Golfers who walk the course want to stop carrying or pushing their bag. They need a remote-controlled electric golf trolley that carries one bag ahead of them or beside them, steers and stops on command, and can also be driven from its own handle. It must fold to go in a car boot, and an older player must be able to lift it in.

It runs on wet grass, mud, gravel and kerbs, in rain and sun. The player presses on the handle to lift the nose over a kerb with the bag on board. If the battery is flat, the trolley must roll freely by hand. If the radio signal is lost, it must stop by itself. The battery goes indoors for charging, so it may be out when the trolley is folded. The chargers already in stock set the battery voltage.

This is a middle-priced product: cost matters, but not ahead of reliability over several seasons. Processes and suppliers are open.

| Need | Target or limit |
|---|---|
| Yearly volume | 5,000 |
| Load | one soft golf bag, about 220 mm across, 20 kg |
| Sustained climb with full bag | 25 per cent, on grass |
| Speed on the level | at least 5.5 km/h |
| Drive power for short climbs | 360 W in total |
| Battery voltage | 25.2 V |
| Range on one charge | 18 holes, about 9 km |
| Mass with battery | at most 13.5 kg |
| Width in use | at most 680 mm |
| Folded, battery out | at most 950 x 680 x 500 mm |
| Height of the hand grips | 800 to 1,000 mm |
| Left standing on a 25 per cent slope | stays where it is |

**Design reasoning**

**What the hill asks**

I budget 12 kg for the trolley, so with the bag it weighs 32 kg. On a 25 per cent slope gravity pulls back with 32 x 9.81 x 0.243 = 76 N. Grass adds about 15 N if I take 5 per cent of the weight. Big wheels roll better over turf, so I choose 260 mm at the rear. Each of two driven wheels then needs 91 x 0.13 / 2 = 5.9 N m, continuously.

**Steering without a steered wheel**

One motor with a differential would need a steering actuator as well, and a motor of the same diameter would have to be twice as long. Two motors drive and steer by their difference in speed. That leaves the front wheel. A castor would let the nose fall away on a side slope, so I fix the wheel's direction and make it slide.

With the bag on, I estimate 112 N on the front wheel and 202 N on the rear pair. The wheelbase is 604 mm and the rear tyres run 265 mm from the middle. If all tyres gripped alike, the nose would resist with 112 x 0.604 = 68 N m against 202 x 0.265 = 54 N m, both times the ground's friction, and the trolley would not turn. A hard, smooth PA6 front tyre with about a third of the grip brings the 68 down to 22. The rear tyres are EPDM with a grooved tread.

**A drive that fits inside the axle**

A worm gearbox would hold the trolley on a hill, which is tempting. But a worm that holds by itself is less than 50 per cent efficient, so at 51:1 it asks at least 5.9 / (51 x 0.5) = 0.23 N m of the motor. A 52 mm brushed motor gives 0.17 N m continuously at 6,900 rpm. Planetary gears at an estimated 79 per cent give 0.17 x 51.2 x 0.79 = 6.9 N m, and they fit in line with the motor in a 63.5 mm axle tube. That leaves parking on a slope to brakes, which it still lacks.

Two stages would need 7.2:1 each, which leaves a sun of about nine teeth in a 57-tooth ring. Three stages of 1 + 57/21 = 3.71 use a healthy 21-tooth sun, and every stage shares the same ring and the same 18-tooth planet. At the controller's 12 A limit the wheel gets about 14 N m.

Housing, ring and motor plate centre on the ground tips of the ring's teeth, and four long screws draw them into one cartridge. The axle tube is bored to 58.7 mm after welding, because the weld heat distorts it. That leaves 2.4 mm of wall at the seats.

The half shaft is 12 mm 42CrMo4 in two 6001 bearings behind a lip seal. Its weakest section is the hole for the 4 mm drive pin, and the wheel's 101 N acts at its middle, 60 mm outside that, with the wheel pulled out to roll freely: 6.1 N m over 74 mm³ is 82 MPa standing, and about 245 MPa in a threefold bump. Pressing the nose up at a kerb puts 314 + 149 = 463 N on the rear pair: 188 MPa, or 564 MPa in such a jolt. Quenched and tempered bar of this size yields at about 900 MPa, and the 82 MPa, even trebled by the hole's notch, is under its fatigue strength of about 400 MPa.

For rolling by hand, a 4 mm cross pin in the shaft sits in a slotted collar on the hub. A sprung catch holds the wheel in one of two shaft grooves 6 mm apart. In the outer groove the pin clears the collar by 1 mm and the wheel runs free.

**Folding into a boot**

If the spine simply lay down about its foot, its 706 mm from foot to strut head would reach 311 mm behind the axle. With the front wheel 680 mm ahead, that is 990 mm, over the limit, and the struts would have to be unhooked. So I break the spine at a knee. Chassis, lower spine, upper spine and struts become a four-bar linkage that folds 160 degrees with the struts attached, and the handle folds back over it. Folded, it is about 845 mm long and 435 mm high. The lower spine comes down where the battery sits, which is why the battery must be out.

Each folding joint is two pairs of PA6-GF30 half shells, screwed together through the tubes, with an investment-cast steel latch lever. The handle latch has the hardest case. Lifting the nose takes 112 x 604 / 454 = 149 N at the crossbar, which is 52 N m about the handle hinge. At a 51 mm lever the hook pulls 1.03 kN. I give the hook an I-section with a rounded root. I estimate 115 MPa there. If the hook breaks, the player falls, and a threefold jolt means 345 MPa. Die-cast A380 yields at 160, less than half of that, so the lever is 42CrMo4, quenched and tempered to yield at 600 MPa or more, with zinc flake under its paint. That costs more than a die casting, and the two levers weigh 0.11 kg more. This needs a load test, which must include that jolt, because the lever's pins sit in the PA6-GF30 shells.

The same case puts about 75 MPa into the 28.6 x 1.5 mm handle tube at its cable hole, even if the sleeve around it takes nothing. The threefold jolt makes that 225 MPa, close to the 240 MPa or so of 6061-T6, so the tube must pass the load test too. The hole's notch isn't counted, so the test must repeat the lift; if the tube fails, its wall must grow.

**Frame and mouldings**

The frame is 6061-T6 tube, sawn, bent where the layout needs it, and drilled in jigs. That needs little tooling at 5,000 a year. Rails and uprights have 2.5 mm walls because they are welded; the struts, which are only bolted, have 1.5 mm.

Shapes that hold, cover or guide are injection moulded, which 5,000 sets a year will pay for: PA6-GF30 where they carry load, ASA for covers, trim and the front hub, PP for the tray, acetal for the catches and buckles. All need draft and even walls. Planets and carriers are sintered, since there are 18 planets in each trolley. The ring is broached and the motor pinion hobbed.

The cradles are hollow U bands, about 225 mm between their tips, and elastic cords close them round the bag.

**Power and wiring**

A 25.2 V, 10 Ah lithium pack lies in a trough of the tray, and its round plug is the isolator. The motor board hangs below in a drained box with the tray as its roof. It has a full bridge for each motor, so the motors brake downhill as well as drive. On a fault, relays drop each motor onto a braking resistor.

Each motor lead leaves through a 20 mm hole in the middle of the axle tube. A thin three-core cable runs through the left strut and the handle tube to the radio board. It plugs together under the handle hinge, so the handle can be replaced without rewiring.

**Assembly and service**

The chassis is welded, bored and coated first. Each motor lead is drawn out of the middle hole before its cartridge slides in. Then come bracket and tray, the spine with its joints closed round the tubes, and the struts. The control box goes on from below with its leads plugged in, and comes down again for a fuse. The wheels pull off at the catch. A cartridge comes out after two radial screws, once its lead is unplugged and its grommet is out.

**Check against the brief**

- Load: the cradles take a 220 mm bag. Shaft and latch hook are worked out for 20 kg; handle tube, joint shells, cradles, fork and foot bracket are to be tested.
- Climb: 5.9 N m needed, 6.9 N m continuous. The torque is met by calculation while the motor stays cool; its heating in the closed axle tube has to be worked out, and grip on wet grass is to be tested.
- Speed: 130 rpm on 260 mm wheels is 6.4 km/h, above the 5.5 asked. Met.
- Power: two motors of 180 W for five minutes give 360 W. Met.
- Voltage: 25.2 V nominal, seven cells in series. The buyer must say whether the stock chargers suit that, or end at 25.2 V for six; if so, the pack must change to six, and speed and range be worked out again.
- Range: 252 Wh over 9 km is 101 N at the battery, or about 64 N at the ground after losses at rated load. That is four times my grass drag, but hills and turning take their share. To be tested.
- Mass: 12 kg budgeted against 13.5 kg, with 1.5 kg left for the brakes and the anti-tip wheel. Not shown until the parts are added up. To be weighed. Without the battery it is about 10 kg; older players have to try lifting it.
- Width: 600 mm over the tyres, and 612 mm with both wheels in the outer groove; the limit is 680 mm. Met, if the brakes lengthen the axle by no more than 68 mm.
- Folded: about 845 x 600 x 435 mm, within 950 x 680 x 500 mm. Met, if the anti-tip wheel adds no more than 105 mm to the length. Nothing clips it shut, and loose it can open and trap fingers. So a hook-and-loop strap, wound up on the handle tube in use, goes round that tube and both halves of the spine. The empty battery trough leaves 29 mm under the lower spine to pass it through. The trolley is still carried by the chassis.
- Grip height: 887 mm, between 800 and 1,000 mm. Met.
- Standing on a slope: missed. There is no friction brake. On its shorted motors the loaded trolley creeps at an estimated 4 cm/s on a slope of this order, so until it has brakes it must be parked on the level: across the hill, the smooth front tyre may let the nose slide down. Each motor needs a spring-applied brake of 0.2 N m, twice the 76 x 0.13 / 2 / 51.2 = 0.10 N m that the slope asks, and a longer axle to house it. It holds only with the wheels in the inner groove. The brake's length, its leads and its release by the controller have to be worked out.
- Rolling by hand: met by the outer groove, with 1 mm between pin and collar.
- Remote and handle control: the receiver and a speed knob are in the handle, but the hand-held transmitter is not part of this design. Until a matching one is bought or developed, remote control is missed. Both are to be tested.
- Loss of signal: the controller ramps to a stop, though on a slope the trolley creeps until the brakes are fitted. To be tested.
- Rain: seals and drains are provided. To be tested.
- Sun: PA6, PP and acetal need UV-stabilised grades, still to be chosen.
- Several seasons: the wear of brushes and gears needs an endurance run.
- Volume and cost: the processes are chosen for 5,000 a year, but not costed.

Two more weak spots are my own choice. There is no anti-tip wheel: the nose stays down because starts are ramped at 0.8 m/s² and the drive cuts at 25 degrees of lean, so that protection is only as good as the software. A small wheel behind the axle must catch it; its place has to be worked out so that the nose still lifts over a kerb. And steering relies on the front tyre sliding, which soft mud may hinder. If trials confirm that, the front wheel must change before release.

**Open points**

The model below has none of these changes yet.

- Its release waits for the brakes and the anti-tip wheel.
- It also waits for the transmitter, without which the trolley can't be steered or stopped from a distance.

design.py (build123d, millimetres) builds the pieces and their assembly, and ends with product, the parts list, where each made piece names the folder of its shop programs. Its other words: bodies: what moves as one, the first standing still; joins: how the copies of a body hold; joints: a tree, each at 0 in the pose drawn; stops: copies that meet at the end of a range; loops: pins that close a linkage; couples: gears, screws, belts and cables; rolls: how it runs on the floor; springs: their two ends; cables: drawn only; order: each copy with the way it comes from, and how far; show: about six seconds of the product at work; along: threaded on before the wire is fixed; carries: the load of its use; yearly: how many are made in a year; spec: the ratings, loads, sizes and flows of such a product; drives: what moves each axis; tools: tool points with their payload. Part 1 of 3:

FILE: design.py
"""Remote-controlled folding golf trolley: two planetary gearmotors in the axle tube, a four-bar folding frame, a T-handle."""
import math
from functools import cache

from build123d import *

# Right (+x) and left are as seen from the front.

ADD, CUT, KEEP = Mode.ADD, Mode.SUBTRACT, Mode.INTERSECT
DRAFT = 1
FINE_DRAFT = 0.6

# Axes of the frame, as (y, z); all run along x
WHEEL_D, TYRE_W, WIDTH = 260, 70, 600
FRONT_D, FRONT_W = 136, 66
AXLE_Z = WHEEL_D / 2
FRONT_AXLE = (-604, FRONT_D / 2)
FOOT = (-395, 160)
KNUCKLE = (94, 222)
HEAD = (103, 660)
LOW_ANGLE, MID_ANGLE, HANDLE_ANGLE = 44, 57, 29
LOW_RUN, LOW_TAIL, LOW_BEND_R = 318, 150, 115  # foot pivot to the bend, and to the nose
HINGE_RISE, HINGE_OFFSET = 72, 35  # spine hinge: beyond the bend, and ahead of the tube
HANDLE_OFFSET = 28  # handle tube above the strut head
FOLD, HANDLE_FOLD = 160, 160

# Tubes
SPINE_D, STRUT_D, BAR_D, TUBE_WALL = 28.575, 19.05, 15.875, 1.5
AXLE_TUBE_D, AXLE_TUBE_HALF, AXLE_WALL, WELDED_WALL = 63.5, 186, 3.175, 2.5
AXLE_SEAT_D, AXLE_SEAT_L = 58.7, 56  # bored after welding, to beyond the welds
RAIL_X, RAIL_SEAT = 150, 29.5  # rails and uprights end this far from the axle before they are coped
RAIL_BEND_Y, RAIL_ANGLE, RAIL_END_X, RAIL_END_Y, RAIL_R = -150, 35, 28, -400, 48
UPRIGHT_R, TUBE_END = 48, 13  # the bend is as tight as the tube bears
STRUT_X, STRUT_TOP_X, STRUT_STRAIGHT, STRUT_R = 122.5, 36.25, 77, 60
STRUT_L = math.dist(KNUCKLE, HEAD)
STRUT_CABLE_Z = (22, STRUT_L - 35)
SADDLE_T, SADDLE_H, SADDLE_R = 4.15, 9, 9.8
PIVOT_D, PIVOT_HOLE, KNUCKLE_SHOULDER, HEAD_SHOULDER = 8, 8.1, 55, 100  # ISO 7379 shoulder screws
MID_TUBE = (62, 290)
HANDLE_TUBE = (22, 335)
FOLD_STRAP_S, FOLD_STRAP_W, FOLD_STRAP_T = 180, 25, 8  # wound up on the handle tube; it ties the folded frame shut
HANDLE_CABLE_S, CONNECTOR_AT, CONNECTOR_L = 112, (68, -6), 40
GROMMET_D, GROMMET_DIP, MOTOR_LEAD_D, LEAD_PITCH = 20, 15, 5, 6.6
M5_HOLE, M6_HOLE, M8_HOLE, SLEEVE_HOLE, CABLE_HOLE, RIVET_NUT_D = 5.3, 6.3, 8.3, 5.2, 10, 6

# Folding joints: rows are (along the tube, back, front, half width) from the pivot
SHELL_WALL, BOLT_SEAT, BORE_D = 2.6, 17, 28.8
HINGE_ROWS = [(-62, -55, -15, 19.5), (-45, -60, -13, 20), (-20, -65, -9, 20), (10, -67, -7, 20), (45, -67, -7, 20),
              (80, -63, -10, 20), (120, -57, -14, 19.5), (161, -53, -17, 18.5)]
HINGE_ENDS, HINGE_SPLIT, HINGE_R = (-58, 157), -60, 19
HINGE_LOW_BOLTS, HINGE_TOP_BOLTS, LOW_TUBE_END = (-46, -6), (80, 138), 8
HEAD_ROWS = [(-112, 20, 48, 19), (-98, 17, 54, 19.5), (-80, 14, 63, 20), (-58, 9, 74, 20.5), (-40, 5, 74, 20.5), (-20, 3, 70, 20.5),
             (10, 4, 64, 20.5), (45, 6, 59, 20.5), (100, 8, 52, 20), (164, 10, 46, 18.5)]
HEAD_START, SLEEVE_END, HEAD_SPLIT, HEAD_R = 245, 160, 110, 13
HEAD_BOLTS, SLEEVE_BOLTS = (256, 279), (62, 138)
TONGUE_W, CHEEK_GAP, HINGE_W, HEAD_W = 9.75, 10, 20.6, 22.5
BARREL_D, BARREL_L, BARREL_SEAT = 6, 40, 19.9  # the spine hinge's pivot
HINGE_LATCH, HANDLE_LATCH = Location((9, -59, 0)), Location((6, 52, 0), (0, 0, 180))  # levers and pins
CATCH_PIN, LATCH_SPRING_X, LATCH_SEAT, LATCH_TO_TUBE, LATCH_SWING = (39, 4.5), -30, -3, 9.7, 9
BUTTON_X, BUTTON_L, BUTTON_W, LATCH_BACK = -34, 32, 22, 8
LATCH_W, LATCH_TAIL_W, LATCH_WEB, LATCH_RIM, LATCH_HUB = 10, 6, 4, 3, 5.5  # the lever's section
LATCH_SLOT = LATCH_W / 2 + 0.3
LATCH_PIN_D, HOOK_PLAY, LATCH_TOP, HOOK_BACK, HOOK_ROOT_R = 5, 0.25, 8.7, 11, 2.4
LATCH_SPRING = dict(wire=0.7, outer=7, active_coils=5, free_length=16.5, fitted_length=LATCH_TO_TUBE - LATCH_SEAT)

# Cradles: half outlines (across, out from the tube) and side outlines (out from the tube, along it)
CRADLE_WALL, EYELET_HOLE, EYELET_R, CORD_HOLE = 2.7, 6, 7.5, 4.5
TOP_CRADLE = dict(inner=[(30, 54, 12), (68, 68, 60), (99, 100, 40), (113, 172)], outer=[(124, 170), (110, 95, 45), (77, 57, 70), (34, 37, 30)],
                  side=[(-30, 210), (5, 210), (45, 233), (185, 268), (185, 302), (26, 260), (25, 244), (-30, 244)], collar=18, bore=28.85, bolts=(227,))
LOW_CRADLE = dict(inner=[(30, 56, 60), (66, 66, 40), (112, 116)], outer=[(120.5, 108.5), (73, 56, 45), (38, 41, 30)],
                  side=[(-30, -135), (24, -135), (45, -115), (130, -92), (130, -58), (45, -81), (24, -88), (-30, -88)], collar=20.8, bore=35.95, bolts=(-101, -123))
EYELETS_FROM_TIP, BAR_FROM_TIP, SEAM_FROM_TIP, CORD_SPACING = (16, 40), 50.5, 57, 18
CRIMP = (9, 4.6, 8)

# Fork and front wheel
FORK_TOP, FORK_NOSE, FORK_IN, FORK_WALL, FORK_SOCKET_TOP, FORK_SOCKET_D = -135, 140, 39.5, 4, -88, 35.8
FRONT_RIM_R, FRONT_CROWN, FRONT_GROOVES = 63.8, 0.8, (-21, -10.5, 0, 10.5, 21)
FRONT_BEARING_Z, FRONT_RIBS = 25, 10  # two 608 bearings on an M8 axle
FRONT_WALL_R, FRONT_WALL_Z = 60, 2.8 - FRONT_W / 2  # the tyre's side wall, on which the hub stops
SPACER_D, SPACER_BORE = 11.112, 8.3

# Foot bracket, tray, control box and battery
BRACKET_BOLTS_Y, BRACKET_Z, BRACKET_W, EAR_IN, EAR_OUT = (-362, -385), 114, 41, 14.5, 32
TRAY_WALL, TRAY_Z, TRAY_REAR, WELL_Z = 3, 118, 38.5, 133
DECK_Z, HUMP_Z = AXLE_Z + STRUT_D / 2 + TRAY_WALL, AXLE_Z + AXLE_TUBE_D / 2 + TRAY_WALL
WELL_Y, WELL_W, WELL_L = -122, 130, 168
TRAY_RIB_H, DECK_RIBS, WELL_RIBS = 1.5, (-36, -18, 0, 18, 36), (-45, -15, 15, 45)
WELL_DRAINS, DRAIN_D = [(i * (WELL_W / 2 + 2), WELL_Y + j * (WELL_L / 2 - 6)) for i in (1, -1) for j in (1, -1)], 7
BUFFER_X, BUFFER_Y, BUFFER_Z, BUFFER_D, BUFFER_H, BUFFER_NECK = 11.5, 10, HUMP_Z + 2.5, 12, 4.5, 5  # the folded knee rests here
TRAY_BOLT_Y = -255
TRAY_BOLT_X = RAIL_X - (RAIL_BEND_Y - TRAY_BOLT_Y) * math.tan(math.radians(RAIL_ANGLE))
LEAD_HOLE, LEAD_HOLE_D, STRAP_X, STRAP_Y, STRAP_W = (88, -112), 20, 85, -148, 25
BOX_Y, BOX_W, BOX_L, BOX_H, BOX_WALL, BOX_EARS = -124, 122, 150, 37, 2.2, (158, 124)
BOX_Z = WELL_Z - TRAY_WALL - BOX_H
BOARD_T, BOARD_LIFT, MOTOR_BOARD, MOTOR_BOARD_HOLES = 1.6, 10, (108, 136), (96, 124)
BATTERY, BATTERY_Z, BATTERY_OUT = (126, 164, 77), WELL_Z + TRAY_RIB_H, 440  # it is lifted out to the side before the frame folds

# Drive, along the axle from the middle
MODULE, SUN_TEETH, PLANET_TEETH, BACKLASH, STAGES = 0.7, 21, 18, 0.08, 3
RING_TEETH = SUN_TEETH + 2 * PLANET_TEETH
RING_BORE, RING_STOCK = 38.8, 0.1  # the tips of the ring's teeth are ground, and centre it on the spigots of housing and motor plate
SPIGOT_D, SPIGOT_L = RING_BORE - 0.04, 2
STAGE = 1 + RING_TEETH / SUN_TEETH
ORBIT = MODULE * (SUN_TEETH + PLANET_TEETH) / 2
GEAR_W, CARRIER_D, CARRIER_T, GEAR_PLAY, PLANET_PIN, PIN_SHORT = 8, 37, 5, 0.25, 4, 0.9
CARTRIDGE_D, GEARBOX_D, TIE_R, MOTOR_SCREW_R = AXLE_SEAT_D - 0.1, 56, 24.4, 14
TIE_HOLE, TIE_SINK_D, TIE_SINK, RING_TIE_HOLE = 4.5, 7.4, 17.5, 4.3
RING_PIN_D, RING_PIN_L, RING_PIN_HOLE, RING_PIN_ROOM = 3, 10, 3.2, 6
HOUSING_X, HOUSING_L, HOUSING_LIP, RING_L, PLATE_T, THRUST_T = 146, 42, 2, 49, 7, 0.46
RING_X = HOUSING_X - RING_L
MOTOR_X, MOTOR_D, MOTOR_L, MOTOR_PILOT = RING_X - PLATE_T, 52, 76, 16
PLANET_X = [RING_X + SPIGOT_L + THRUST_T + GEAR_PLAY + k * (GEAR_W + CARRIER_T + 2 * GEAR_PLAY) for k in range(STAGES)]
*CARRIER_X, OUTPUT_X = [x + GEAR_W + GEAR_PLAY for x in PLANET_X]
BEARING_X, BEARING_D, BEARING_W, HOUSING_BORE, SEAL_W, FIX_SCREW_X = (HOUSING_X, 171.5), 28, 8, 23, 7, 162
SHAFT_D, SHAFT_X, SHAFT_END, SHAFT_FLATS, SHAFT_FLAT_L = 12, 135.4, 296, 8, 7.4
CLIP_GROOVE_D, CLIP_T, CLIP_GROOVE_W = 11.5, 1, 1.1  # DIN 471, 12 x 1
CATCH_GROOVE_D, CATCH_GROOVE_W, FREEWHEEL = 9.6, 2.65, 6

# Rear wheel, from its inner edge outward
WHEEL_X = WIDTH / 2 - TYRE_W
RIM_R, RIM_LIP_Z, SPOKES, SPOKE_Z, HUB_Z, HUB_FACE, HUB_BORE = 123, 66.5, 5, 28, 2, 54, 12.2
RIM_WALL, RIM_LIP_R = 2.8, RIM_R + 2.5
TREAD_GROOVES, TREAD_DEPTH = 28, 1
COLLAR_L, COLLAR_D, COLLAR_SCREW_R, PIN_SLOT = 24, 42, 14.5, 5.6
HUB_POST_D, DOG_H, DOG_T = 7.6, 5, 3
COLLAR_X = WHEEL_X + HUB_Z - COLLAR_L
DRIVE_PIN_X = COLLAR_X + FREEWHEEL / 2
CAP_R, CAP_SCREW_Y, CATCH_T, CATCH_TRAVEL, CATCH_HEEL, CAP_SEAT, CATCH_SPRING_Z = 27, 18.5, 2.3, 3.5, -11, -23.5, 3.2
CATCH_SPRING = dict(wire=0.5, outer=5, active_coils=7, free_length=17, fitted_length=CATCH_HEEL - CAP_SEAT)

# Handle: rows are (along the tube from the strut head, half width, height above, height below)
POD_ROWS = [(264, 18.5, 18.5, 18.5), (300, 18.5, 18.5, 18.5), (328, 19.5, 20, 19), (347, 24, 34, 19), (366, 29, 50, 19), (387, 34, 53, 19.5),
            (417, 43, 45, 20), (445, 36, 33, 19), (469, 22, 19, 16)]
POD_ENDS, POD_WALL, POD_FULLNESS, POD_SECTIONS, POD_BOLTS, BAR_S, HANDLE_SPAN, GRIP_L = (268, 465), 2.5, 0.72, 20, (282, 314), 417, 332, 122
POD_SCREWS, START_BUTTON, LAMPS = [(BAR_S, 0), (442, 21), (442, -21)], (452, 0, 33.5), [(403, 10, 42), (403, -10, 42)]
KNOB_R, POT_LUG_R, POD_END_WALL, LAP_H, POD_DRAIN_S, NECK_BEAD = 11, 7.8, 3, 1.7, 324, 4
HANDLE_BOARD, HANDLE_BOARD_S, HANDLE_BOARD_HOLES, HANDLE_BOARD_Z = (52, 40), 378, 42, -3
AERIAL_AT, AERIAL_WIRE, AERIAL_HOLE = (2.5, -10.8), 0.8, 0.85


def polar(r, angle):
    return r * math.cos(math.radians(angle)), r * math.sin(math.radians(angle))


def side_frame(y, z, angle):
    """X runs up the frame at that angle, Y stands out from its front, Z is the trolley's x."""
    return Plane((0, y, z), x_dir=(0, *polar(1, angle)), z_dir=(1, 0, 0)).location


def spot(place, x=0, y=0, z=0):
    return (place * Pos(x, y, z)).position


LOW = side_frame(*FOOT, LOW_ANGLE)
MID = LOW * Pos(LOW_RUN, 0) * Rot(0, 0, MID_ANGLE - LOW_ANGLE) * Pos(HINGE_RISE, HINGE_OFFSET)
HANDLE = side_frame(*HEAD, HANDLE_ANGLE)
ALONG = Rot(0, 90, 0)  # turns a piece's Z along the frame's X
MID_AXIS, HANDLE_AXIS = Pos(0, -HINGE_OFFSET), Pos(0, HANDLE_OFFSET)
MID_IN_HEAD = HANDLE.inverse() * MID * MID_AXIS
FORK_AXLE = spot(LOW.inverse(), 0, *FRONT_AXLE)


def folded_knee():
    """Where the spine hinge's frame lies when the four-bar frame is folded."""
    head = tuple(spot(MID * Rot(0, 0, FOLD) * MID.inverse(), 0, *HEAD))[1:]
    reach, span = math.dist(FOOT, head), math.dist(FOOT, KNUCKLE)
    bearing = lambda p: math.atan2(p[1] - FOOT[1], p[0] - FOOT[0])
    drop = bearing(KNUCKLE) + math.acos((reach ** 2 + span ** 2 - STRUT_L ** 2) / (2 * reach * span)) - bearing(head)
    return LOW * Rot(0, 0, math.degrees(drop)) * LOW.inverse() * MID


# ---------------------------------------------------------------- sketches and features that many pieces use
def outline(points, plane=Plane.XY):
    """A polygon; a third number rounds that corner."""
    if sum(a[0] * b[1] - a[1] * b[0] for a, b in zip(points, [*points[1:], points[0]])) < 0:
        points = points[::-1]
    with BuildSketch(plane) as sketch:
        Polygon(*[p[:2] for p in points], align=None)
        for p in points:
            if len(p) > 2:
                fillet(sketch.vertices().sort_by_distance((*p[:2], 0))[0], p[2])
    return sketch.sketch


def both_sides(points):
    return [*points, *[(-p[0], *p[1:]) for p in points[::-1]]]


def oblong(x, y, z, w, l, r=0):
    corners = [(x + i * w / 2, y + j * l / 2, r)[:3 if r else 2] for i, j in ((1, 1), (-1, 1), (-1, -1), (1, -1))]
    return outline(corners, Plane.XY.offset(z))


def turned(points, mode=ADD):
    """Revolves (radius, z) points about Z."""
    revolve(outline(points, Plane.XZ), Axis.Z, mode=mode)


def post(x, y, z0, z1, d, mode=ADD, draft=0):
    """A boss or hole along Z, d across at z0; draft widens it toward z1."""
    d1 = d + 2 * abs(z1 - z0) * math.tan(math.radians(draft))
    low, high = (d, d1) if z1 > z0 else (d1, d)
    with Locations((x, y, (z0 + z1) / 2)):
        if draft:
            Cone(low / 2, high / 2, abs(z1 - z0), mode=mode)
        else:
            Cylinder(d / 2, abs(z1 - z0), mode=mode)


def blind_hole(x, y, z0, z1, d):
    """Drilled along Z from z0, at full size to z1."""
    section = outline([(0, z0), (d / 2, z0), (d / 2, z1), (0, z1 + math.copysign(0.3 * d, z1 - z0))], Plane.XZ)
    revolve(Pos(x, y) * section, Axis((x, y, 0), (0, 0, 1)), mode=CUT)


def boss(x, y, z0, z1, d, hole):
    """Keeps a cored boss out of the hollow that is being built: d and hole at its free end z0, drafted toward its root z1."""
    lean = abs(z1 - z0) * math.tan(math.radians(FINE_DRAFT))
    section = outline([(hole / 2, z0), (d / 2, z0), (d / 2 + lean, z1), (hole / 2 - lean, z1)], Plane.XZ)
    revolve(Pos(x, y) * section, Axis((x, y, 0), (0, 0, 1)), mode=CUT)


def rod(a, b, d, mode=CUT):
    """A hole or pin from a to b."""
    a, b = Vector(a), Vector(b)
    with Locations(Plane((a + b) / 2, z_dir=b - a).location):
        Cylinder(d / 2, (b - a).length, mode=mode)


def rib(a, b, z0, z1, t, mode=ADD, draft=FINE_DRAFT):
    """A rib from a to b in plan, t thick at its free edge z0 and thicker toward its root z1."""
    way = (Vector(*b) - Vector(*a)).normalized()
    plane = Plane(((a[0] + b[0]) / 2, (a[1] + b[1]) / 2, z0), x_dir=way, z_dir=(0, 0, math.copysign(1, z1 - z0)))
    extrude(plane * oblong(0, 0, 0, math.dist(a, b), t), abs(z1 - z0), taper=-draft, mode=mode)


def notch(at, way, d, depth, length, mode=CUT):
    """A round-ended notch for a tube or cable that runs along way, open by depth in Z."""
    plane = Plane(at, x_dir=(0, 0, math.copysign(1, depth)), z_dir=way)
    flare = d / 2 + abs(depth) * 0.04
    with BuildSketch(plane) as sketch:
        with BuildLine():
            ThreePointArc((0, d / 2), (-d / 2, 0), (0, -d / 2))
            Polyline((0, -d / 2), (abs(depth), -flare), (abs(depth), flare), (0, d / 2))
        make_face()
    extrude(sketch.sketch, length / 2, both=True, mode=mode)


def bent_tube(points, d, radius, wall=TUBE_WALL):
    with BuildLine() as path:
        FilletPolyline(*points, radius=radius)
    with BuildSketch(Plane(points[0], z_dir=Vector(points[1]) - Vector(points[0]))) as ring:
        Circle(d / 2)
        Circle(d / 2 - wall, mode=CUT)
    sweep(ring.sketch, path.wire())


def straight_tube(z0, z1, d, wall=TUBE_WALL):
    post(0, 0, z0, z1, d)
    post(0, 0, z0, z1, d - 2 * wall, CUT)


def eased(rows, count):
    """Rows at even steps, on curves through the given ones that never overshoot."""
    rates = [[(v - u) / (b[0] - a[0]) for u, v in zip(a, b)] for a, b in zip(rows, rows[1:])]
    slopes = [rates[0], *([2 * p * q / (p + q) if p * q > 0 else 0 for p, q in zip(a, b)] for a, b in zip(rates, rates[1:])), rates[-1]]
    out = []
    for i in range(count):
        x = rows[0][0] + (rows[-1][0] - rows[0][0]) * i / (count - 1)
        k = max(j for j in range(len(rows) - 1) if rows[j][0] <= x)
        h = rows[k + 1][0] - rows[k][0]
        t = (x - rows[k][0]) / h
        out.append([(1 + 2 * t) * (1 - t) ** 2 * a + t * (1 - t) ** 2 * h * p + t * t * (3 - 2 * t) * b + t * t * (t - 1) * h * q
                    for a, b, p, q in zip(rows[k], rows[k + 1], slopes[k], slopes[k + 1])])
    return out


def arch(x, y0, y1, height, full):
    """One section of a half shell; it starts 1 below the parting and leans in from there. full: 0.55 is round, 0.8 nearly square."""
    y, half = (y0 + y1) / 2, (y1 - y0) / 2
    at = lambda u, v: (y + u * half, v * (height + 1) - 1)
    with BuildSketch(Plane.YZ.offset(x)) as sketch:
        with BuildLine():
            Bezier(at(1, 0), at(0.98, full), at(full, 1), at(0, 1))
            Bezier(at(0, 1), at(-full, 1), at(-0.98, full), at(-1, 0))
            Line(at(-1, 0), at(1, 0))
        make_face()
    return sketch.sketch


def half_body(rows, wall=0, full=0.66, count=14):
    """Lofts a half shell's outside through rows (x, y0, y1, height), or with wall its inside."""
    rows = eased(rows, count)
    near = [(rows[max(k - 1, 0)], rows[min(k + 1, count - 1)]) for k in range(count)]
    walls = [[wall * math.hypot(1, (b[i] - a[i]) / (b[0] - a[0])) for i in (1, 2, 3)] for a, b in near]
    loft([arch(r[0], r[1] + w[0], r[2] - w[1], r[3] - w[2], full) for r, w in zip(rows, walls)])


def inset(points, by):
    """The polygon with each side moved inward."""
    way = math.copysign(1, sum(a[0] * b[1] - a[1] * b[0] for a, b in zip(points, [*points[1:], points[0]])))
    out = []
    for a, p, b in zip([points[-1], *points], points, [*points[1:], points[0]]):
        u, v = Vector(p[0] - a[0], p[1] - a[1]).normalized(), Vector(b[0] - p[0], b[1] - p[1]).normalized()
        shift = Vector(-u.Y - v.Y, u.X + v.X) * (way * by / (1 + u.dot(v)))
        out.append((p[0] + shift.X, p[1] + shift.Y, *[max(r - math.copysign(by, way * u.cross(v).Z), 0.6) for r in p[2:]]))
    return out


def tapered(points, z0, z1, draft=DRAFT, mode=ADD):
    """A prism over the polygon at z0 that narrows toward z1."""
    top = inset(points, abs(z1 - z0) * math.tan(math.radians(draft)))
    loft([outline(points, Plane.XY.offset(z0)), outline(top, Plane.XY.offset(z1))], ruled=True, mode=mode)


def gear_outline(teeth, tip, root, extra):
    """Involute teeth of 20 degrees, the first on +X; extra is added to their thickness."""
    pitch = MODULE * teeth / 2
    base = pitch * math.cos(math.radians(20))
    involute = lambda r: math.tan(math.acos(min(base / r, 1))) - math.acos(min(base / r, 1))
    half = lambda r: math.degrees((math.pi * MODULE / 2 + extra) / (2 * pitch) + involute(pitch) - involute(r))
    low = max(base, root)
    radii = (low, (low + tip) / 2, tip)
    with BuildSketch() as sketch:
        with BuildLine():
            for k in range(teeth):
                a = 360 * k / teeth
                for side in (-1, 1):
                    ThreePointArc(*[polar(r, a + side * half(r)) for r in radii])
                    if root < low:
                        Line(polar(root, a + side * half(low)), polar(low, a + side * half(low)))
                Line(polar(tip, a - half(tip)), polar(tip, a + half(tip)))
                Line(polar(root, a + half(low)), polar(root, a + 360 / teeth - half(low)))
        make_face()
    return sketch.sketch


@cache
def spur(teeth):
    return gear_outline(teeth, MODULE * (teeth / 2 + 1), MODULE * (teeth / 2 - 1.25), -BACKLASH)


def flatted(d, across, flats):
    """A round with one flat or two."""
    with BuildSketch() as sketch:
        Circle(d / 2)
        if flats == 2:
            Rectangle(d + 1, across, mode=KEEP)
        else:
            with Locations((0, across - d / 2)):
                Rectangle(d, d, align=(Align.CENTER, Align.MIN), mode=CUT)
    return sketch.sketch


# ---------------------------------------------------------------- chassis
def make_axle_tube():
    with BuildPart() as tube:
        straight_tube(-AXLE_TUBE_HALF, AXLE_TUBE_HALF, AXLE_TUBE_D, AXLE_WALL)
        for s in (1, -1):
            post(0, 0, s * (AXLE_TUBE_HALF - AXLE_SEAT_L), s * AXLE_TUBE_HALF, AXLE_SEAT_D, CUT)
        for z, angle, d in AXLE_TUBE_HOLES:
            rod((0, 0, z), (*polar(AXLE_TUBE_D, angle), z), d)
    return tube.part


# (along the tube, angle up from the rear, diameter): cartridge screws, the tray's rivet nut, motor leads, drain
AXLE_TUBE_HOLES = [*[(s * FIX_SCREW_X, a, M5_HOLE) for s in (1, -1) for a in (90, 270)],
                   (0, 90, RIVET_NUT_D), (0, 180 + GROMMET_DIP, GROMMET_D), (0, 270, 4)]
RAIL_PATH = [(0, 0, 0), (0, RAIL_BEND_Y + RAIL_SEAT, 0),
             (RAIL_END_X - RAIL_X, RAIL_BEND_Y + RAIL_SEAT - (RAIL_X - RAIL_END_X) / math.tan(math.radians(RAIL_ANGLE)), 0), (RAIL_END_X - RAIL_X, RAIL_END_Y + RAIL_SEAT, 0)]
UPRIGHT_PATH = [(0, 0, 0), (0, KNUCKLE[0] - RAIL_SEAT, 0), (0, KNUCKLE[0] - RAIL_SEAT, KNUCKLE[1] - AXLE_Z + TUBE_END)]
STRUT_PATH = [(0, 0, -TUBE_END), (0, 0, STRUT_STRAIGHT), (STRUT_TOP_X - STRUT_X, 0, STRUT_L - STRUT_STRAIGHT), (STRUT_TOP_X - STRUT_X, 0, STRUT_L + TUBE_END)]
LOW_TOP = Pos(LOW_RUN, 0) * Rot(0, 0, MID_ANGLE - LOW_ANGLE) * Pos(HINGE_RISE, 0)
LOW_PATH = [(-LOW_TAIL, 0, 0), (LOW_RUN, 0, 0), tuple(spot(LOW_TOP, LOW_TUBE_END))]


def across(at, way, d, reach):
    """A drilled hole (start, direction, diameter, depth) right through what lies within reach of a point."""
    return Vector(at) - Vector(way) * (reach + 0.5), Vector(way), d, 2 * reach + 1


def one_wall(at, way, d, reach):
    return Vector(at) - Vector(way) * (reach + 0.5), Vector(way), d, reach


def drill(holes):
    for start, way, d, depth in holes:
        rod(start, start + way * depth, d)


X, Y, Z = Vector(1, 0, 0), Vector(0, 1, 0), Vector(0, 0, 1)
RAIL_HOLES = [across((TRAY_BOLT_X - RAIL_X, TRAY_BOLT_Y + RAIL_SEAT, 0), Z, M5_HOLE, STRUT_D / 2),
              *[across((RAIL_END_X - RAIL_X, y + RAIL_SEAT, 0), X, M6_HOLE, STRUT_D / 2) for y in BRACKET_BOLTS_Y]]
UPRIGHT_HOLES = [across(Vector(UPRIGHT_PATH[-1]) - Z * TUBE_END, X, PIVOT_HOLE, STRUT_D / 2)]
STRUT_HOLES = [across((0, 0, 0), X, PIVOT_HOLE, STRUT_D / 2), across((STRUT_TOP_X - STRUT_X, 0, STRUT_L), X, PIVOT_HOLE, STRUT_D / 2)]
CABLE_STRUT_HOLES = [*STRUT_HOLES, one_wall((0, 0, STRUT_CABLE_Z[0]), -X, CABLE_HOLE, STRUT_D / 2),
                     one_wall((STRUT_TOP_X - STRUT_X, 0, STRUT_CABLE_Z[1]), X, CABLE_HOLE, STRUT_D / 2)]
LOW_HOLES = [across((0, 0, 0), Z, M8_HOLE, SPINE_D / 2), *[across((s, 0, 0), Z, M5_HOLE, SPINE_D / 2) for s in LOW_CRADLE["bolts"]],
             *[across(spot(LOW_TOP, s), Z, SLEEVE_HOLE, SPINE_D / 2) for s in HINGE_LOW_BOLTS]]
MID_HOLES = [across((0, 0, s), X, SLEEVE_HOLE, SPINE_D / 2) for s in (*HINGE_TOP_BOLTS, *TOP_CRADLE["bolts"], *HEAD_BOLTS)]
HANDLE_HOLES = [*[across((0, 0, s), X, SLEEVE_HOLE, SPINE_D / 2) for s in SLEEVE_BOLTS], *[across((0, 0, s), Y, SLEEVE_HOLE, SPINE_D / 2) for s in POD_BOLTS],
                one_wall((0, 0, HANDLE_CABLE_S), Y, CABLE_HOLE, SPINE_D / 2)]
BAR_HALF = HANDLE_SPAN / 2 - 3
BAR_HOLES = [across((0, 0, 0), Y, 4.5, BAR_D / 2)]


def cope(y):
    """Hollows a tube's end for the axle tube, whose axis lies at y."""
    rod((-STRUT_D, y, 0), (STRUT_D, y, 0), AXLE_TUBE_D)


def make_rail():
    with BuildPart() as rail:
        bent_tube(RAIL_PATH, STRUT_D, RAIL_R, WELDED_WALL)
        cope(RAIL_SEAT)
        drill(RAIL_HOLES)
    return rail.part


def make_upright():
    with BuildPart() as upright:
        bent_tube(UPRIGHT_PATH, STRUT_D, UPRIGHT_R, WELDED_WALL)
        cope(-RAIL_SEAT)
        drill(UPRIGHT_HOLES)
    return upright.part


def make_strut(holes=STRUT_HOLES):
    with BuildPart() as strut:
        bent_tube(STRUT_PATH, STRUT_D, STRUT_R)
        drill(holes)
    return strut.part


def make_cable_strut():
    return make_strut(CABLE_STRUT_HOLES)


def make_lower_spine():
    with BuildPart() as spine:
        bent_tube(LOW_PATH, SPINE_D, LOW_BEND_R)
        drill(LOW_HOLES)
    return spine.part


def make_upper_spine():
    with BuildPart() as spine:
        straight_tube(*MID_TUBE, SPINE_D)
        drill(MID_HOLES)
    return spine.part


def make_handle_tube():
    with BuildPart() as tube:
        straight_tube(*HANDLE_TUBE, SPINE_D)
        drill(HANDLE_HOLES)
    return tube.part


def make_crossbar():
    with BuildPart() as bar:
        straight_tube(-BAR_HALF, BAR_HALF, BAR_D)
        drill(BAR_HOLES)
    return bar.part


def make_tube_saddle():
    """Flat on z = 0, hollowed for a 19 mm tube that lies along Y."""
    with BuildPart() as saddle:
        turned([(PIVOT_HOLE / 2, 0), (8.2, 0), (SADDLE_R - 0.2, 1.5), (SADDLE_R, SADDLE_H), (PIVOT_HOLE / 2, SADDLE_H)])
        turned([(6.2, 2.6), (7.6, 2.6), (7.8, SADDLE_H), (6, SADDLE_H)], CUT)
        rod((0, -15, SADDLE_T + STRUT_D / 2), (0, 15, SADDLE_T + STRUT_D / 2), STRUT_D)
    return saddle.part


BRACKET_HOLES = [across((0, *FOOT), X, M8_HOLE, EAR_OUT), *[one_wall((0, y, AXLE_Z), X * s, M6_HOLE, BRACKET_W) for y in BRACKET_BOLTS_Y for s in (1, -1)]]


def make_foot_bracket(holes=BRACKET_HOLES):
    """Two hollow ears for the spine's pivot, on a box that takes the rail ends from below. Ribs beside each bolt bear its squeeze."""
    wall, shoulder, top, beside_rail = 3.2, 144, FOOT[1] + 21, RAIL_END_X - STRUT_D / 2 - 0.3
    front = [(EAR_IN, BRACKET_Z), (BRACKET_W, BRACKET_Z), (BRACKET_W - 0.4, shoulder, 5), (EAR_OUT + 0.2, shoulder + 1, 2), (EAR_OUT - 0.2, top + 2), (EAR_IN + 0.7, top + 2)]
    side = [(-416, BRACKET_Z), (-348, BRACKET_Z), (-349, shoulder + 2, 8), (-378, top, 18), (-414, top, 18)]
    with BuildPart() as ear:
        extrude(outline(side, Plane.YZ), BRACKET_W + 1)
        extrude(outline(front, Plane.XZ), 430, mode=KEEP)
    with BuildPart() as room:
        extrude(outline([(p[0], p[1] - 5 * (k < 2), *p[2:]) for k, p in enumerate(inset(side, wall))], Plane.YZ), BRACKET_W)
        extrude(outline([(beside_rail, BRACKET_Z - 2), (BRACKET_W - wall + 0.1, BRACKET_Z - 2), (BRACKET_W - wall - 0.4, shoulder - wall, 2), (EAR_OUT - wall, shoulder - wall + 1),
                         (EAR_OUT - wall - 0.5, top), (beside_rail + 0.7, top)], Plane.XZ), 430, mode=KEEP)
        for y in (FOOT[0] - 6.5, FOOT[0] + 6.5):
            rib((EAR_IN, y), (BRACKET_W, y), AXLE_Z + STRUT_D / 2 + 0.3, top, 2, CUT)
    with BuildPart() as bracket:
        add(ear.part)
        add(room.part, mode=CUT)
        notch((RAIL_END_X, -349, AXLE_Z), Y, STRUT_D + 0.2, -20, 10)
        mirror(about=Plane.YZ)
        bridge = [(-393, BRACKET_Z), (-352, BRACKET_Z), (-352.5, 140, 5), (-392.5, 140, 5)]
        extrude(outline(bridge, Plane.YZ), EAR_IN + 1.5, both=True)
        tapered([(x, y) for x, y in ((14.4, -390), (14.4, -355), (-14.4, -355), (-14.4, -390))], BRACKET_Z, 140 - wall, mode=CUT)
        for y in (BRACKET_BOLTS_Y[0] - 6, BRACKET_BOLTS_Y[1] + 6):
            rib((-EAR_IN - 1, y), (EAR_IN + 1, y), BRACKET_Z + 3, 138, 2.4)
        drill(holes)
    return bracket.part


BOX_SCREWS = [(i * BOX_EARS[0] / 2, BOX_Y + j * BOX_EARS[1] / 2) for i in (1, -1) for j in (1, -1)]
HANDLE_LEAD_Y = -44


def tray_body(wall):
    """The tray's outside, or with wall its inside: a deck with a hump over the axle and a raised wing at each front corner."""
    plan = inset(both_sides([(120, 50), (114, -228, 8), (61, -303, 8)]), wall)
    side = inset([(TRAY_REAR + 0.5, 100), (TRAY_REAR - 1.5, HUMP_Z, 32), (-16, HUMP_Z, 25), (-92, DECK_Z, 100), (-330, DECK_Z), (-330, 100)], wall)
    with BuildPart() as body:
        extrude(outline(side, Plane.YZ), 130, both=True)
        for s in (1, -1):
            foot = outline([(s * x, y) for x, y in ((126, -96), (70, -214), (48, -316), (145, -240))], Plane.XY.offset(DECK_Z - 0.5 - 1.1 * wall))
            loft([foot, Vertex(s * 121, -226, 168 - 1.1 * wall)], ruled=True)
        tapered(plan, TRAY_Z - bool(wall), 175, 1.5, KEEP)
    return body.part


def well(wall):
    """The battery's trough, or with wall its underside: steep at front and rear, 45 degrees at the sides."""
    w, l, deep = WELL_W + 2 * wall * math.tan(math.radians(22.5)), WELL_L + 2 * wall, 40
    loft([oblong(0, WELL_Y, WELL_Z - wall + z, w + 2 * z, l + z / 20, 6 + wall) for z in (0, deep)], ruled=True, mode=CUT)


def make_tray():
    with BuildPart() as room:
        add(tray_body(TRAY_WALL))
        well(TRAY_WALL)
        for s in (1, -1):
            post(s * TRAY_BOLT_X, TRAY_BOLT_Y, DECK_Z - TRAY_WALL, 175, 18, CUT, 2)
            post(s * STRAP_X, STRAP_Y, DECK_Z - 12.5, 175, 8.6, CUT, DRAFT)
        for x, y in BOX_SCREWS:
            boss(x, y, WELL_Z - TRAY_WALL, 175, 7.4, 2.9)
        for x, y in WELL_DRAINS:  # spouts, which drip clear of the control box
            post(x, y, WELL_Z - TRAY_WALL - 5, 175, DRAIN_D + 4.4, CUT, FINE_DRAFT)
        for s in (1, -1):
            post(s * BUFFER_X, BUFFER_Y, BUFFER_Z - TRAY_WALL, HUMP_Z - 10, BUFFER_D - 2, ADD, 2)
    with BuildPart() as tray:
        add(tray_body(0))
        for s in (1, -1):
            post(s * BUFFER_X, BUFFER_Y, BUFFER_Z, HUMP_Z - 8, BUFFER_D + 3, ADD, 3)
        add(room.part, mode=CUT)
        well(0)
        for x in WELL_RIBS:  # they keep the battery's bag off the wet floor
            rib((x, WELL_Y - WELL_L / 2 + 10), (x, WELL_Y + WELL_L / 2 - 10), BATTERY_Z, WELL_Z - 1, 2.4, draft=5)
        for x in DECK_RIBS:
            rib((x, -288), (x, -218), DECK_Z + TRAY_RIB_H, DECK_Z - 1, 2, draft=5)
        for x, y in WELL_DRAINS:
            post(x, y, TRAY_Z, 160, DRAIN_D, CUT, FINE_DRAFT)
        tapered(both_sides([(13.5, -4.3, 12), (13.5, -45)]), HUMP_Z + 1, 150, 2, CUT)  # room for the spine latch's pad when folded
        slant = Vector(*polar(1, 90 - RAIL_ANGLE))
        for s in (1, -1):
            notch((s * 120, 0, AXLE_Z), X, AXLE_TUBE_D + 0.8, -15, 12)
            way = Vector(s * slant.X, slant.Y)
            for run, length in ((70, 64), (-56, 34)):
                notch(Vector(s * TRAY_BOLT_X, TRAY_BOLT_Y, AXLE_Z - 0.3) + way * run, way, STRUT_D + 1.4, -15, length)
            post(s * TRAY_BOLT_X, TRAY_BOLT_Y, DECK_Z, 175, 12.5, CUT, 2)
            post(s * TRAY_BOLT_X, TRAY_BOLT_Y, AXLE_Z, 175, 5.5, CUT)
            post(s * STRAP_X, STRAP_Y, DECK_Z - 12.5, DECK_Z, 3.1, CUT, FINE_DRAFT)
            post(s * BUFFER_X, BUFFER_Y, HUMP_Z - 5, BUFFER_Z, BUFFER_NECK, CUT)
        post(0, 0, HUMP_Z - 5, HUMP_Z + 1, 4.5, CUT)
        post(*LEAD_HOLE, AXLE_Z, 160, LEAD_HOLE_D, CUT)
        notch((-118, HANDLE_LEAD_Y, 124), X, 6, -8, 12)
    return tray.part


BOARD_SCREWS = [(i * MOTOR_BOARD_HOLES[0] / 2, j * MOTOR_BOARD_HOLES[1] / 2) for i in (1, -1) for j in (1, -1)]
# (x, y, way out) of the notches in the box's rim: motor leads, supply, handle cable
BOX_NOTCHES = [(0, BOX_L / 2, Y), (BOX_W / 2, -52, X), (-BOX_W / 2, -10, -X)]
BOX_NOTCH_D, BOX_NOTCH_DEPTH = 15, 12
BOX_NOTCH_Z = BOX_H - BOX_NOTCH_DEPTH
BOX_DRAINS, BOX_DRAIN_D = [(0, s * (BOX_L / 2 - 10)) for s in (1, -1)], 2.5


def make_control_box():
    """A splash cover under the tray, which is its roof; it drains through its floor."""
    with BuildPart() as box:
        extrude(oblong(0, 0, BOX_H, BOX_W, BOX_L, 8), -BOX_H, taper=1.5)
        fillet(box.edges().group_by(Axis.Z)[0], 3.5)
        for x, y in BOX_SCREWS:
            extrude(oblong(x - math.copysign(8, x), y - BOX_Y, BOX_H, 30, 13, 4), -2.5, taper=2)
            post(x, y - BOX_Y, BOX_H - 3, BOX_H, 3.9, CUT)
        with BuildPart(mode=CUT) as room:
            extrude(oblong(0, 0, BOX_H, BOX_W - 2 * BOX_WALL, BOX_L - 2 * BOX_WALL, 8 - BOX_WALL), BOX_WALL - BOX_H, taper=1.5)
            fillet(room.edges().group_by(Axis.Z)[0], 1.3)
        for x, y in BOARD_SCREWS:
            post(x, y, BOARD_LIFT, 1, 6.2, ADD, DRAFT)
            post(x, y, 1.4, BOARD_LIFT, 2.3, CUT)
        for x, y, way in BOX_NOTCHES:
            notch((x, y, BOX_NOTCH_Z), way, BOX_NOTCH_D, BOX_NOTCH_DEPTH + 1, 9)
        for x, y in BOX_DRAINS:
            post(x, y, 0, BOX_WALL, BOX_DRAIN_D, CUT)
    return box.part


def make_motor_board():
    with BuildPart() as board:
        extrude(oblong(0, 0, 0, *MOTOR_BOARD), BOARD_T)
        for x, y in BOARD_SCREWS:
            post(x, y, 0, BOARD_T, 3.2, CUT)
    return board.part


# ---------------------------------------------------------------- folding joints
def joint_shell(rows, keep, knuckle, latch, pin, axis, bore, bolts, ribs, heel=None):
    """One half of a folding joint's housing, open on z = 0. keep: its part of the lofted body; knuckle: (radius, low, high, foot, pivot);
    axis: the tube's frame, with the bore's ends, the bolts and further ribs along it; latch: the latch's frame, with the pin that this half carries;
    heel: the outline of a square corner on the rounded back."""
    radius, low, high, foot, pivot = knuckle
    wall, cheek = 3, low > 0
    with BuildPart() as room:
        half_body(rows, SHELL_WALL)
        tapered(inset(keep, wall), 0, 25, FINE_DRAFT, KEEP)
        tapered(inset(foot, wall), 0, high - wall)
        if heel:
            tapered(inset(heel, SHELL_WALL), 0, BOLT_SEAT - SHELL_WALL, FINE_DRAFT)
        if cheek:
            post(0, 0, 0, 25, 2 * (radius + 2.2), CUT, FINE_DRAFT)
            turned([(6.4, low - 1), (radius - 2, low - 1), (radius - 2.2, high - wall, 1), (6.6, high - wall)])
        else:
            post(0, 0, high - wall, 25, 2 * (radius + wall), CUT, DRAFT)
            turned([(0, 0), (radius - wall, 0), (radius - wall - 0.2, high - wall), (0, high - wall)])
            post(0, 0, 0, high, 13, CUT, DRAFT)
        for s in (*bolts, *ribs):
            rib(*[tuple(spot(axis, s, n))[:2] for n in (-50, 50)], 0, 25, 2, CUT)
        for s in bolts:
            post(*tuple(spot(axis, s))[:2], 0, 25, 13.5, CUT, DRAFT)
        boss(*tuple(spot(latch, *pin))[:2], LATCH_SLOT, 25, 11.5, 4.4)
    with BuildPart() as shell:
        half_body(rows)
        tapered(keep, 0, 25, FINE_DRAFT, KEEP)
        tapered(foot, 0, high - 0.2 * cheek)
        if heel:
            tapered(heel, 0, BOLT_SEAT, FINE_DRAFT)
        if cheek:
            turned([(0, low), (radius, low), (radius - 0.2, high, 3), (0, high)])
            post(0, 0, low, -1, 2 * radius + 0.8, CUT, DRAFT)
        else:
            turned([(0, 0), (radius, 0), (radius - 0.2, high), (0, high)])
            post(0, 0, high, 26, 2 * radius + 0.8, CUT, DRAFT)
        add(room.part, mode=CUT)
        rod(spot(axis, bore[0]), spot(axis, bore[1]), BORE_D)
        extrude(latch * oblong(16, LATCH_TOP - 19.7, 0, 74, 39.4), LATCH_SLOT, taper=2, mode=CUT)
        if pin == (0, 0):
            with BuildSketch(Plane.XZ.offset(-5.8), mode=Mode.PRIVATE) as window:
                with Locations((BUTTON_X, 0)):
                    SlotOverall(BUTTON_L + 4, BUTTON_W + 1.6)
            extrude(latch * window.sketch, 25, mode=CUT)
            rod(spot(latch, LATCH_SPRING_X, 0), spot(latch, LATCH_SPRING_X, 12), LATCH_SPRING["outer"] + 1)
        post(*tuple(spot(latch, *pin))[:2], 12.2, 0, LATCH_PIN_D, CUT, FINE_DRAFT)
        post(0, 0, low, 25, pivot + 0.1, CUT, FINE_DRAFT)
        for s in bolts:
            x, y, _ = spot(axis, s)
            post(x, y, BOLT_SEAT, 26, 9.6, CUT, 3)
            post(x, y, 10, 26, SLEEVE_HOLE, CUT)
    return shell.part


def split_line(angle):
    return [polar(-30, angle), polar(100, angle)]


@cache
def make_knee_shell_right():
    keep = [*split_line(HINGE_SPLIT), (HINGE_ENDS[0], -90), (HINGE_ENDS[0], 26)]
    knuckle = (HINGE_R, 0, TONGUE_W, [(-8, 6), (-34, -14), (-34, -22), (-4, -22)], BARREL_D)
    # Folded, the heel stands on a buffer
    rest = BUFFER_Z + BUFFER_H - BUFFER_X * math.tan(math.radians(FINE_DRAFT))
    heel = [(*tuple(spot(folded_knee().inverse(), 0, BUFFER_Y + y, rest + z))[:2], r) for y, z, r in ((-13, 0, 1.5), (8, 0, 1.5), (11, 16, 1), (-4, 27, 1), (-16, 16, 1))]
    return joint_shell(HINGE_ROWS, keep, knuckle, HINGE_LATCH, (0, 0), MID_AXIS, (-70, LOW_TUBE_END + 0.5), HINGE_LOW_BOLTS, [spot(HINGE_LATCH, LATCH_SPRING_X).X], heel)


@cache
def make_hinge_shell_right():
    keep = [*split_line(HINGE_SPLIT), (HINGE_ENDS[1], -90), (HINGE_ENDS[1], 26)]
    knuckle = (HINGE_R, CHEEK_GAP, HINGE_W, [(6, 8), (46, -16), (46, -33), (21, -33), (3, -2)], BARREL_D)
    shell = joint_shell(HINGE_ROWS, keep, knuckle, HINGE_LATCH, CATCH_PIN, MID_AXIS, (MID_TUBE[0] - 0.5, 170), HINGE_TOP_BOLTS, [110])
    with BuildPart() as hinge:
        add(shell)
        with BuildSketch(Plane.XY):
            add(outline([(HINGE_ENDS[1] - 9, -17.8), (HINGE_ENDS[1] - 0.6, -17.8), (HINGE_ENDS[1] - 1.5, -15, 1), (HINGE_ENDS[1] - 8, -15, 1)]))
        revolve(axis=Axis((0, -HINGE_OFFSET, 0), (1, 0, 0)), revolution_arc=180)
        post(0, 0, BARREL_SEAT, HINGE_W + 1, 10.6, CUT, 3)
    return hinge.part


@cache
def make_head_shell_right():
    keep = [*split_line(HEAD_SPLIT), *[tuple(spot(MID_IN_HEAD, HEAD_START, n))[:2] for n in (60, -60)]]
    knuckle = (HEAD_R, 0, TONGUE_W, [(-2, -8), (-56, 12), (-56, 24), (-12, 24), (-2, 0)], PIVOT_D)
    return joint_shell(HEAD_ROWS, keep, knuckle, HANDLE_LATCH, CATCH_PIN, MID_IN_HEAD, (230, MID_TUBE[1] + 0.5), HEAD_BOLTS, [])


@cache
def make_sleeve_shell_right():
    keep = [*split_line(HEAD_SPLIT), (SLEEVE_END, 94), (SLEEVE_END, -28)]
    knuckle = (HEAD_R, CHEEK_GAP, HEAD_W, [(2, -7), (36, 11), (36, 28), (-9, 28), (0, 2)], PIVOT_D)
    shell = joint_shell(HEAD_ROWS, keep, knuckle, HANDLE_LATCH, (0, 0), HANDLE_AXIS, (HANDLE_TUBE[0] - 0.5, 170), SLEEVE_BOLTS, [spot(HANDLE_LATCH, LATCH_SPRING_X).X])
    with BuildPart() as sleeve:
        add(shell)
        rod((HANDLE_CABLE_S, 0, 0), (HANDLE_CABLE_S, HANDLE_OFFSET, 0), CABLE_HOLE)
    return sleeve.part


def other_half(shell):
    with BuildPart() as half:
        mirror(shell, about=Plane.XY)
    return half.part


def make_knee_shell_left():
    return other_half(make_knee_shell_right())


def make_hinge_shell_left():
    return other_half(make_hinge_shell_right())


def make_head_shell_left():
    return other_half(make_head_shell_right())


def make_sleeve_shell_left():
    return other_half(make_sleeve_shell_right())


def make_latch():
    """Turns about the origin. Pressing the pad toward +Y lifts the hook off the catch pin, until the tail meets the tube; the ramp lets it snap shut.
    The hook's face is square to the line between the pins, so no load turns the lever. With the joint folded, its hump rests in the shell's slot.
    The hook is an I-section: a pocket in each side leaves a web inside a wide rim. Behind the hub the lever is narrower."""
    x, y = CATCH_PIN
    face = Rot(0, 0, math.degrees(math.atan2(y, x))) * Pos(math.hypot(x, y) + LATCH_PIN_D / 2 + HOOK_PLAY)
    root, tip = (tuple(spot(face, 0, t))[:2] for t in (-2.8, 3))
    swing = math.radians(LATCH_SWING)
    tail = [(u, (LATCH_TO_TUBE + u * math.sin(swing)) / math.cos(swing)) for u in (-38, -44)]
    lever = [(-44, -9), (-20, -9), (-17, -LATCH_BACK), (4, -LATCH_BACK), (24, -HOOK_BACK), (x + 7, -HOOK_BACK), (x + 13, -3), (x + 6, tip[1]), tip,
             (*root, HOOK_ROOT_R), (31, root[1], 8), (22, LATCH_TOP - 0.4),
             (14, LATCH_TOP - 0.4), (-3.5, 6), (-13, LATCH_SEAT), (-36, LATCH_SEAT), *tail]
    neck, back, throat = LATCH_RIM - LATCH_BACK, LATCH_RIM - HOOK_BACK, -2
    pocket = [(LATCH_HUB, neck, 2), (24, back, 8), (x + 6, back, 2), (x + 10, throat, 2), (30, throat, 8), (21, 5, 4), (LATCH_HUB, 5, 2)]
    relief = [(-50, -15), (-21, -15), (-21, neck), (-LATCH_HUB, neck, 2), (-LATCH_HUB, 10), (-50, 10)]
    with BuildPart() as pad:
        with BuildSketch(Plane.XZ):
            with Locations((BUTTON_X, 0)):
                SlotOverall(BUTTON_L, BUTTON_W)
        extrude(amount=15)
        extrude(outline([(-12.5, 0), (-11.9, 6), (-10, 11.5), (-8.3, 11.5), (-8, 0), (-8.3, -11.5), (-10, -11.5), (-11.9, -6)], Plane.YZ), -60, mode=KEEP)
    with BuildPart() as latch:
        for side in (1, -1):
            tapered(lever, 0, side * LATCH_W / 2, 1.5)
            tapered(pocket, side * LATCH_W / 2, side * LATCH_WEB / 2, 6, CUT)
            fillet(latch.faces().sort_by_distance((20, 0, side * LATCH_WEB / 2))[0].edges(), 1)
            tapered(relief, side * LATCH_W / 2, side * LATCH_TAIL_W / 2, 6, CUT)
            post(0, 0, 0, side * LATCH_W / 2, LATCH_PIN_D + 0.15, CUT, 1.5)
        add(pad.part)
        with Locations(Plane((LATCH_SPRING_X, LATCH_SEAT - 0.5, 0), z_dir=Y).location):
            Cone(2.6, 2, 4, align=(Align.CENTER, Align.CENTER, Align.MIN))
    return latch.part


def coil(wire, outer, fitted_length, **_):
    with BuildPart() as spring:
        straight_tube(0, fitted_length, outer, wire)
    return spring.part


def make_latch_spring():
    return coil(**LATCH_SPRING)


def make_catch_spring():
    return coil(**CATCH_SPRING)


# ---------------------------------------------------------------- cradles and cords
def slab_at(cradle, n):
    """The middle of the band, along the tube, at n out from it."""
    (n0, s0), (n1, s1), (_, s2) = cradle["side"][2:5]
    return s0 + (s1 - s0) * (n - n0) / (n1 - n0) + (s2 - s1) / 2


def arm_frame(cradle, side, back):
    """On the bag's side of an arm, back from its tip: Z stands out of that face, X points to the tip."""
    a, tip = (Vector(side * p[0], p[1]) for p in cradle["inner"][-2:])
    way = (tip - a).normalized()
    at = tip - way * back
    lean = (cradle["side"][4][1] - slab_at(cradle, at.Y)) * math.tan(math.radians(FINE_DRAFT))
    out = Vector(-way.Y, way.X) * side
    return Plane(at - out * lean + Z * slab_at(cradle, at.Y), x_dir=way, z_dir=out).location


def cord_ends(cradle, side):
    """Where the two cords pass the tip's wall, and their direction."""
    frame = arm_frame(cradle, side, 0)
    return [(spot(frame, 0, 0, -5.2) + Z * (k * CORD_SPACING / 2 + 1), spot(frame, 1) - spot(frame)) for k in (1, -1)]


def crimp_places(cradle, side):
    """Each cord's crimp bears on the inside of the tip's wall."""
    lean = lambda at: (cradle["side"][4][1] - at.Z + CRIMP[0] / 2) * math.tan(math.radians(FINE_DRAFT))
    return [Plane(at - way * (CRADLE_WALL + lean(at)), x_dir=Z, z_dir=-way).location for at, way in cord_ends(cradle, side)]

def cradle_holes(cradle):
    holes = [across((0, 0, s), X, M5_HOLE, cradle["collar"] + 1) for s in cradle["bolts"]]
    for side in (1, -1):
        for back in EYELETS_FROM_TIP:
            frame = arm_frame(cradle, side, back)
            holes.append((spot(frame, z=0.2), spot(frame, z=-1) - spot(frame), EYELET_HOLE, 3.3))
        holes += [(at + way * 0.5, -way, CORD_HOLE, 6) for at, way in cord_ends(cradle, side)]
    return holes


def cradle(sizes, holes):
    """A hollow U band, open toward the handle, on a collar round the spine."""
    r, side = sizes["collar"], sizes["side"]
    low, high = side[0][1] - 1, side[4][1]
    plan = both_sides([*sizes["inner"], *sizes["outer"], (r + 7, 17, 14), (r + 6.5, 6.5, 3), (r + 0.8, 6.3), (r + 0.8, -r - 0.8, r)])
    with BuildPart() as room:
        tapered(inset(plan, CRADLE_WALL), high, low, FINE_DRAFT)
        extrude(outline([(n, s + 3.2) for n, s in side[:4]] + [(side[3][0], high + 5), (side[0][0], high + 5)], Plane.YZ), 130, both=True, mode=KEEP)
        extrude(outline([(-40, low), (10.5, low), (9.3, high), (-40, high)], Plane.YZ), 130, both=True, mode=CUT)
        post(0, 0, high, low, sizes["bore"] + 4.6, CUT, FINE_DRAFT)
        for x in (-62, -42, 0, 42, 62):
            rib((x, 10), (x, 90), side[5][1] + 25, low, 1.4, CUT)
    with BuildPart() as band:
        tapered(plan, high, low, FINE_DRAFT)
        for s in (1, -1):  # a raised bar and a seam run across each arm
            for back, d, out, mode in ((BAR_FROM_TIP, 5, -1.3, ADD), (SEAM_FROM_TIP, 7, 2.7, CUT)):
                x, y, z = spot(arm_frame(sizes, s, back), z=out)
                grow = 2 * (z - low) * math.tan(math.radians(FINE_DRAFT))
                post(x, y, *((low + 1, high - 1, d - grow) if mode == ADD else (high + 1, low - 1, d - 0.7)), mode, FINE_DRAFT)
        extrude(outline(side, Plane.YZ), 130, both=True, mode=KEEP)
        add(room.part, mode=CUT)
        post(0, 0, side[-1][1] + 1, low, sizes["bore"], CUT, FINE_DRAFT)
        drill(holes)
    return band.part


UPPER_CRADLE_HOLES, LOWER_CRADLE_HOLES = cradle_holes(TOP_CRADLE), cradle_holes(LOW_CRADLE)


def make_upper_cradle(holes=UPPER_CRADLE_HOLES):
    return cradle(TOP_CRADLE, holes)


def make_lower_cradle(holes=LOWER_CRADLE_HOLES):
    return cradle(LOW_CRADLE, holes)


def make_cord_eyelet():
    with BuildPart() as eyelet:
        turned([(1.8, -4), (2.6, -4), (EYELET_HOLE / 2 - 0.06, -3.4), (EYELET_HOLE / 2 - 0.06, 0), (EYELET_R, 0), (EYELET_R - 0.05, 1.8, 1), (3, 1.8), (1.9, 0.8)])
    return eyelet.part


BUCKLE_T, BUCKLE_TOP, BUCKLE_CORDS = 3.6, 6, 28


def buckle_frame():
    """The ladder that hook and eye share: it hangs toward -Y from two cord holes on the X axis."""
    tapered(both_sides([(19, BUCKLE_TOP, 4), (18, -22, 4)]), 0, BUCKLE_T, 2)
    for x in (1, -1):
        post(x * BUCKLE_CORDS / 2, 0, 0, BUCKLE_T, 4.4, CUT)
    for y, w in ((-2, 16), (-13, 26)):
        extrude(oblong(0, y, 0, w, 5, 2), BUCKLE_T, taper=-2, mode=CUT)


def make_cord_hook():
    """The eye snaps in past a nib, which leaves a mouth 0.3 narrower than the eye is thick."""
    nib = 2 * BUCKLE_T - 0.3
    with BuildPart() as hook:
        tapered(both_sides([(9, -18), (8, -68, 5)]), 0, BUCKLE_T, 2)
        buckle_frame()
        extrude(oblong(0, -57, 0, 10, 12), BUCKLE_T, mode=CUT)
        barb = [(-66.5, BUCKLE_T), (-66.2, 10.6, 2.5), (-52, 10.6), (-52, 8.4), (-55.2, nib), (-55.8, nib), (-57, 8.1), (-63, 8), (-63, BUCKLE_T)]
        extrude(outline(barb, Plane.YZ), 4.2, both=True)
    return hook.part


def make_cord_eye():
    with BuildPart() as eye:
        tapered(both_sides([(15, -18), (12, -46, 7)]), 0, BUCKLE_T, 2)
        buckle_frame()
        extrude(oblong(0, -33, 0, 13, 16, 3), BUCKLE_T, taper=-2, mode=CUT)
    return eye.part


# ---------------------------------------------------------------- fork and front wheel
FORK_HOLES = [across((0, FORK_AXLE.Y, FORK_AXLE.X), X, 8.5, FORK_IN + FORK_WALL),
              *[across((0, 0, s), X, M5_HOLE, FORK_SOCKET_D / 2 + 1) for s in LOW_CRADLE["bolts"]]]
FORK_FLOOR = -LOW_TAIL - 3.5
FORK_EDGE = [(FORK_NOSE + 0.5, FORK_TOP + 1), (FORK_AXLE.Y + 15, FORK_AXLE.X - 18, 16), (FORK_AXLE.Y - 12, FORK_AXLE.X - 18, 16), (44, FORK_FLOOR)]
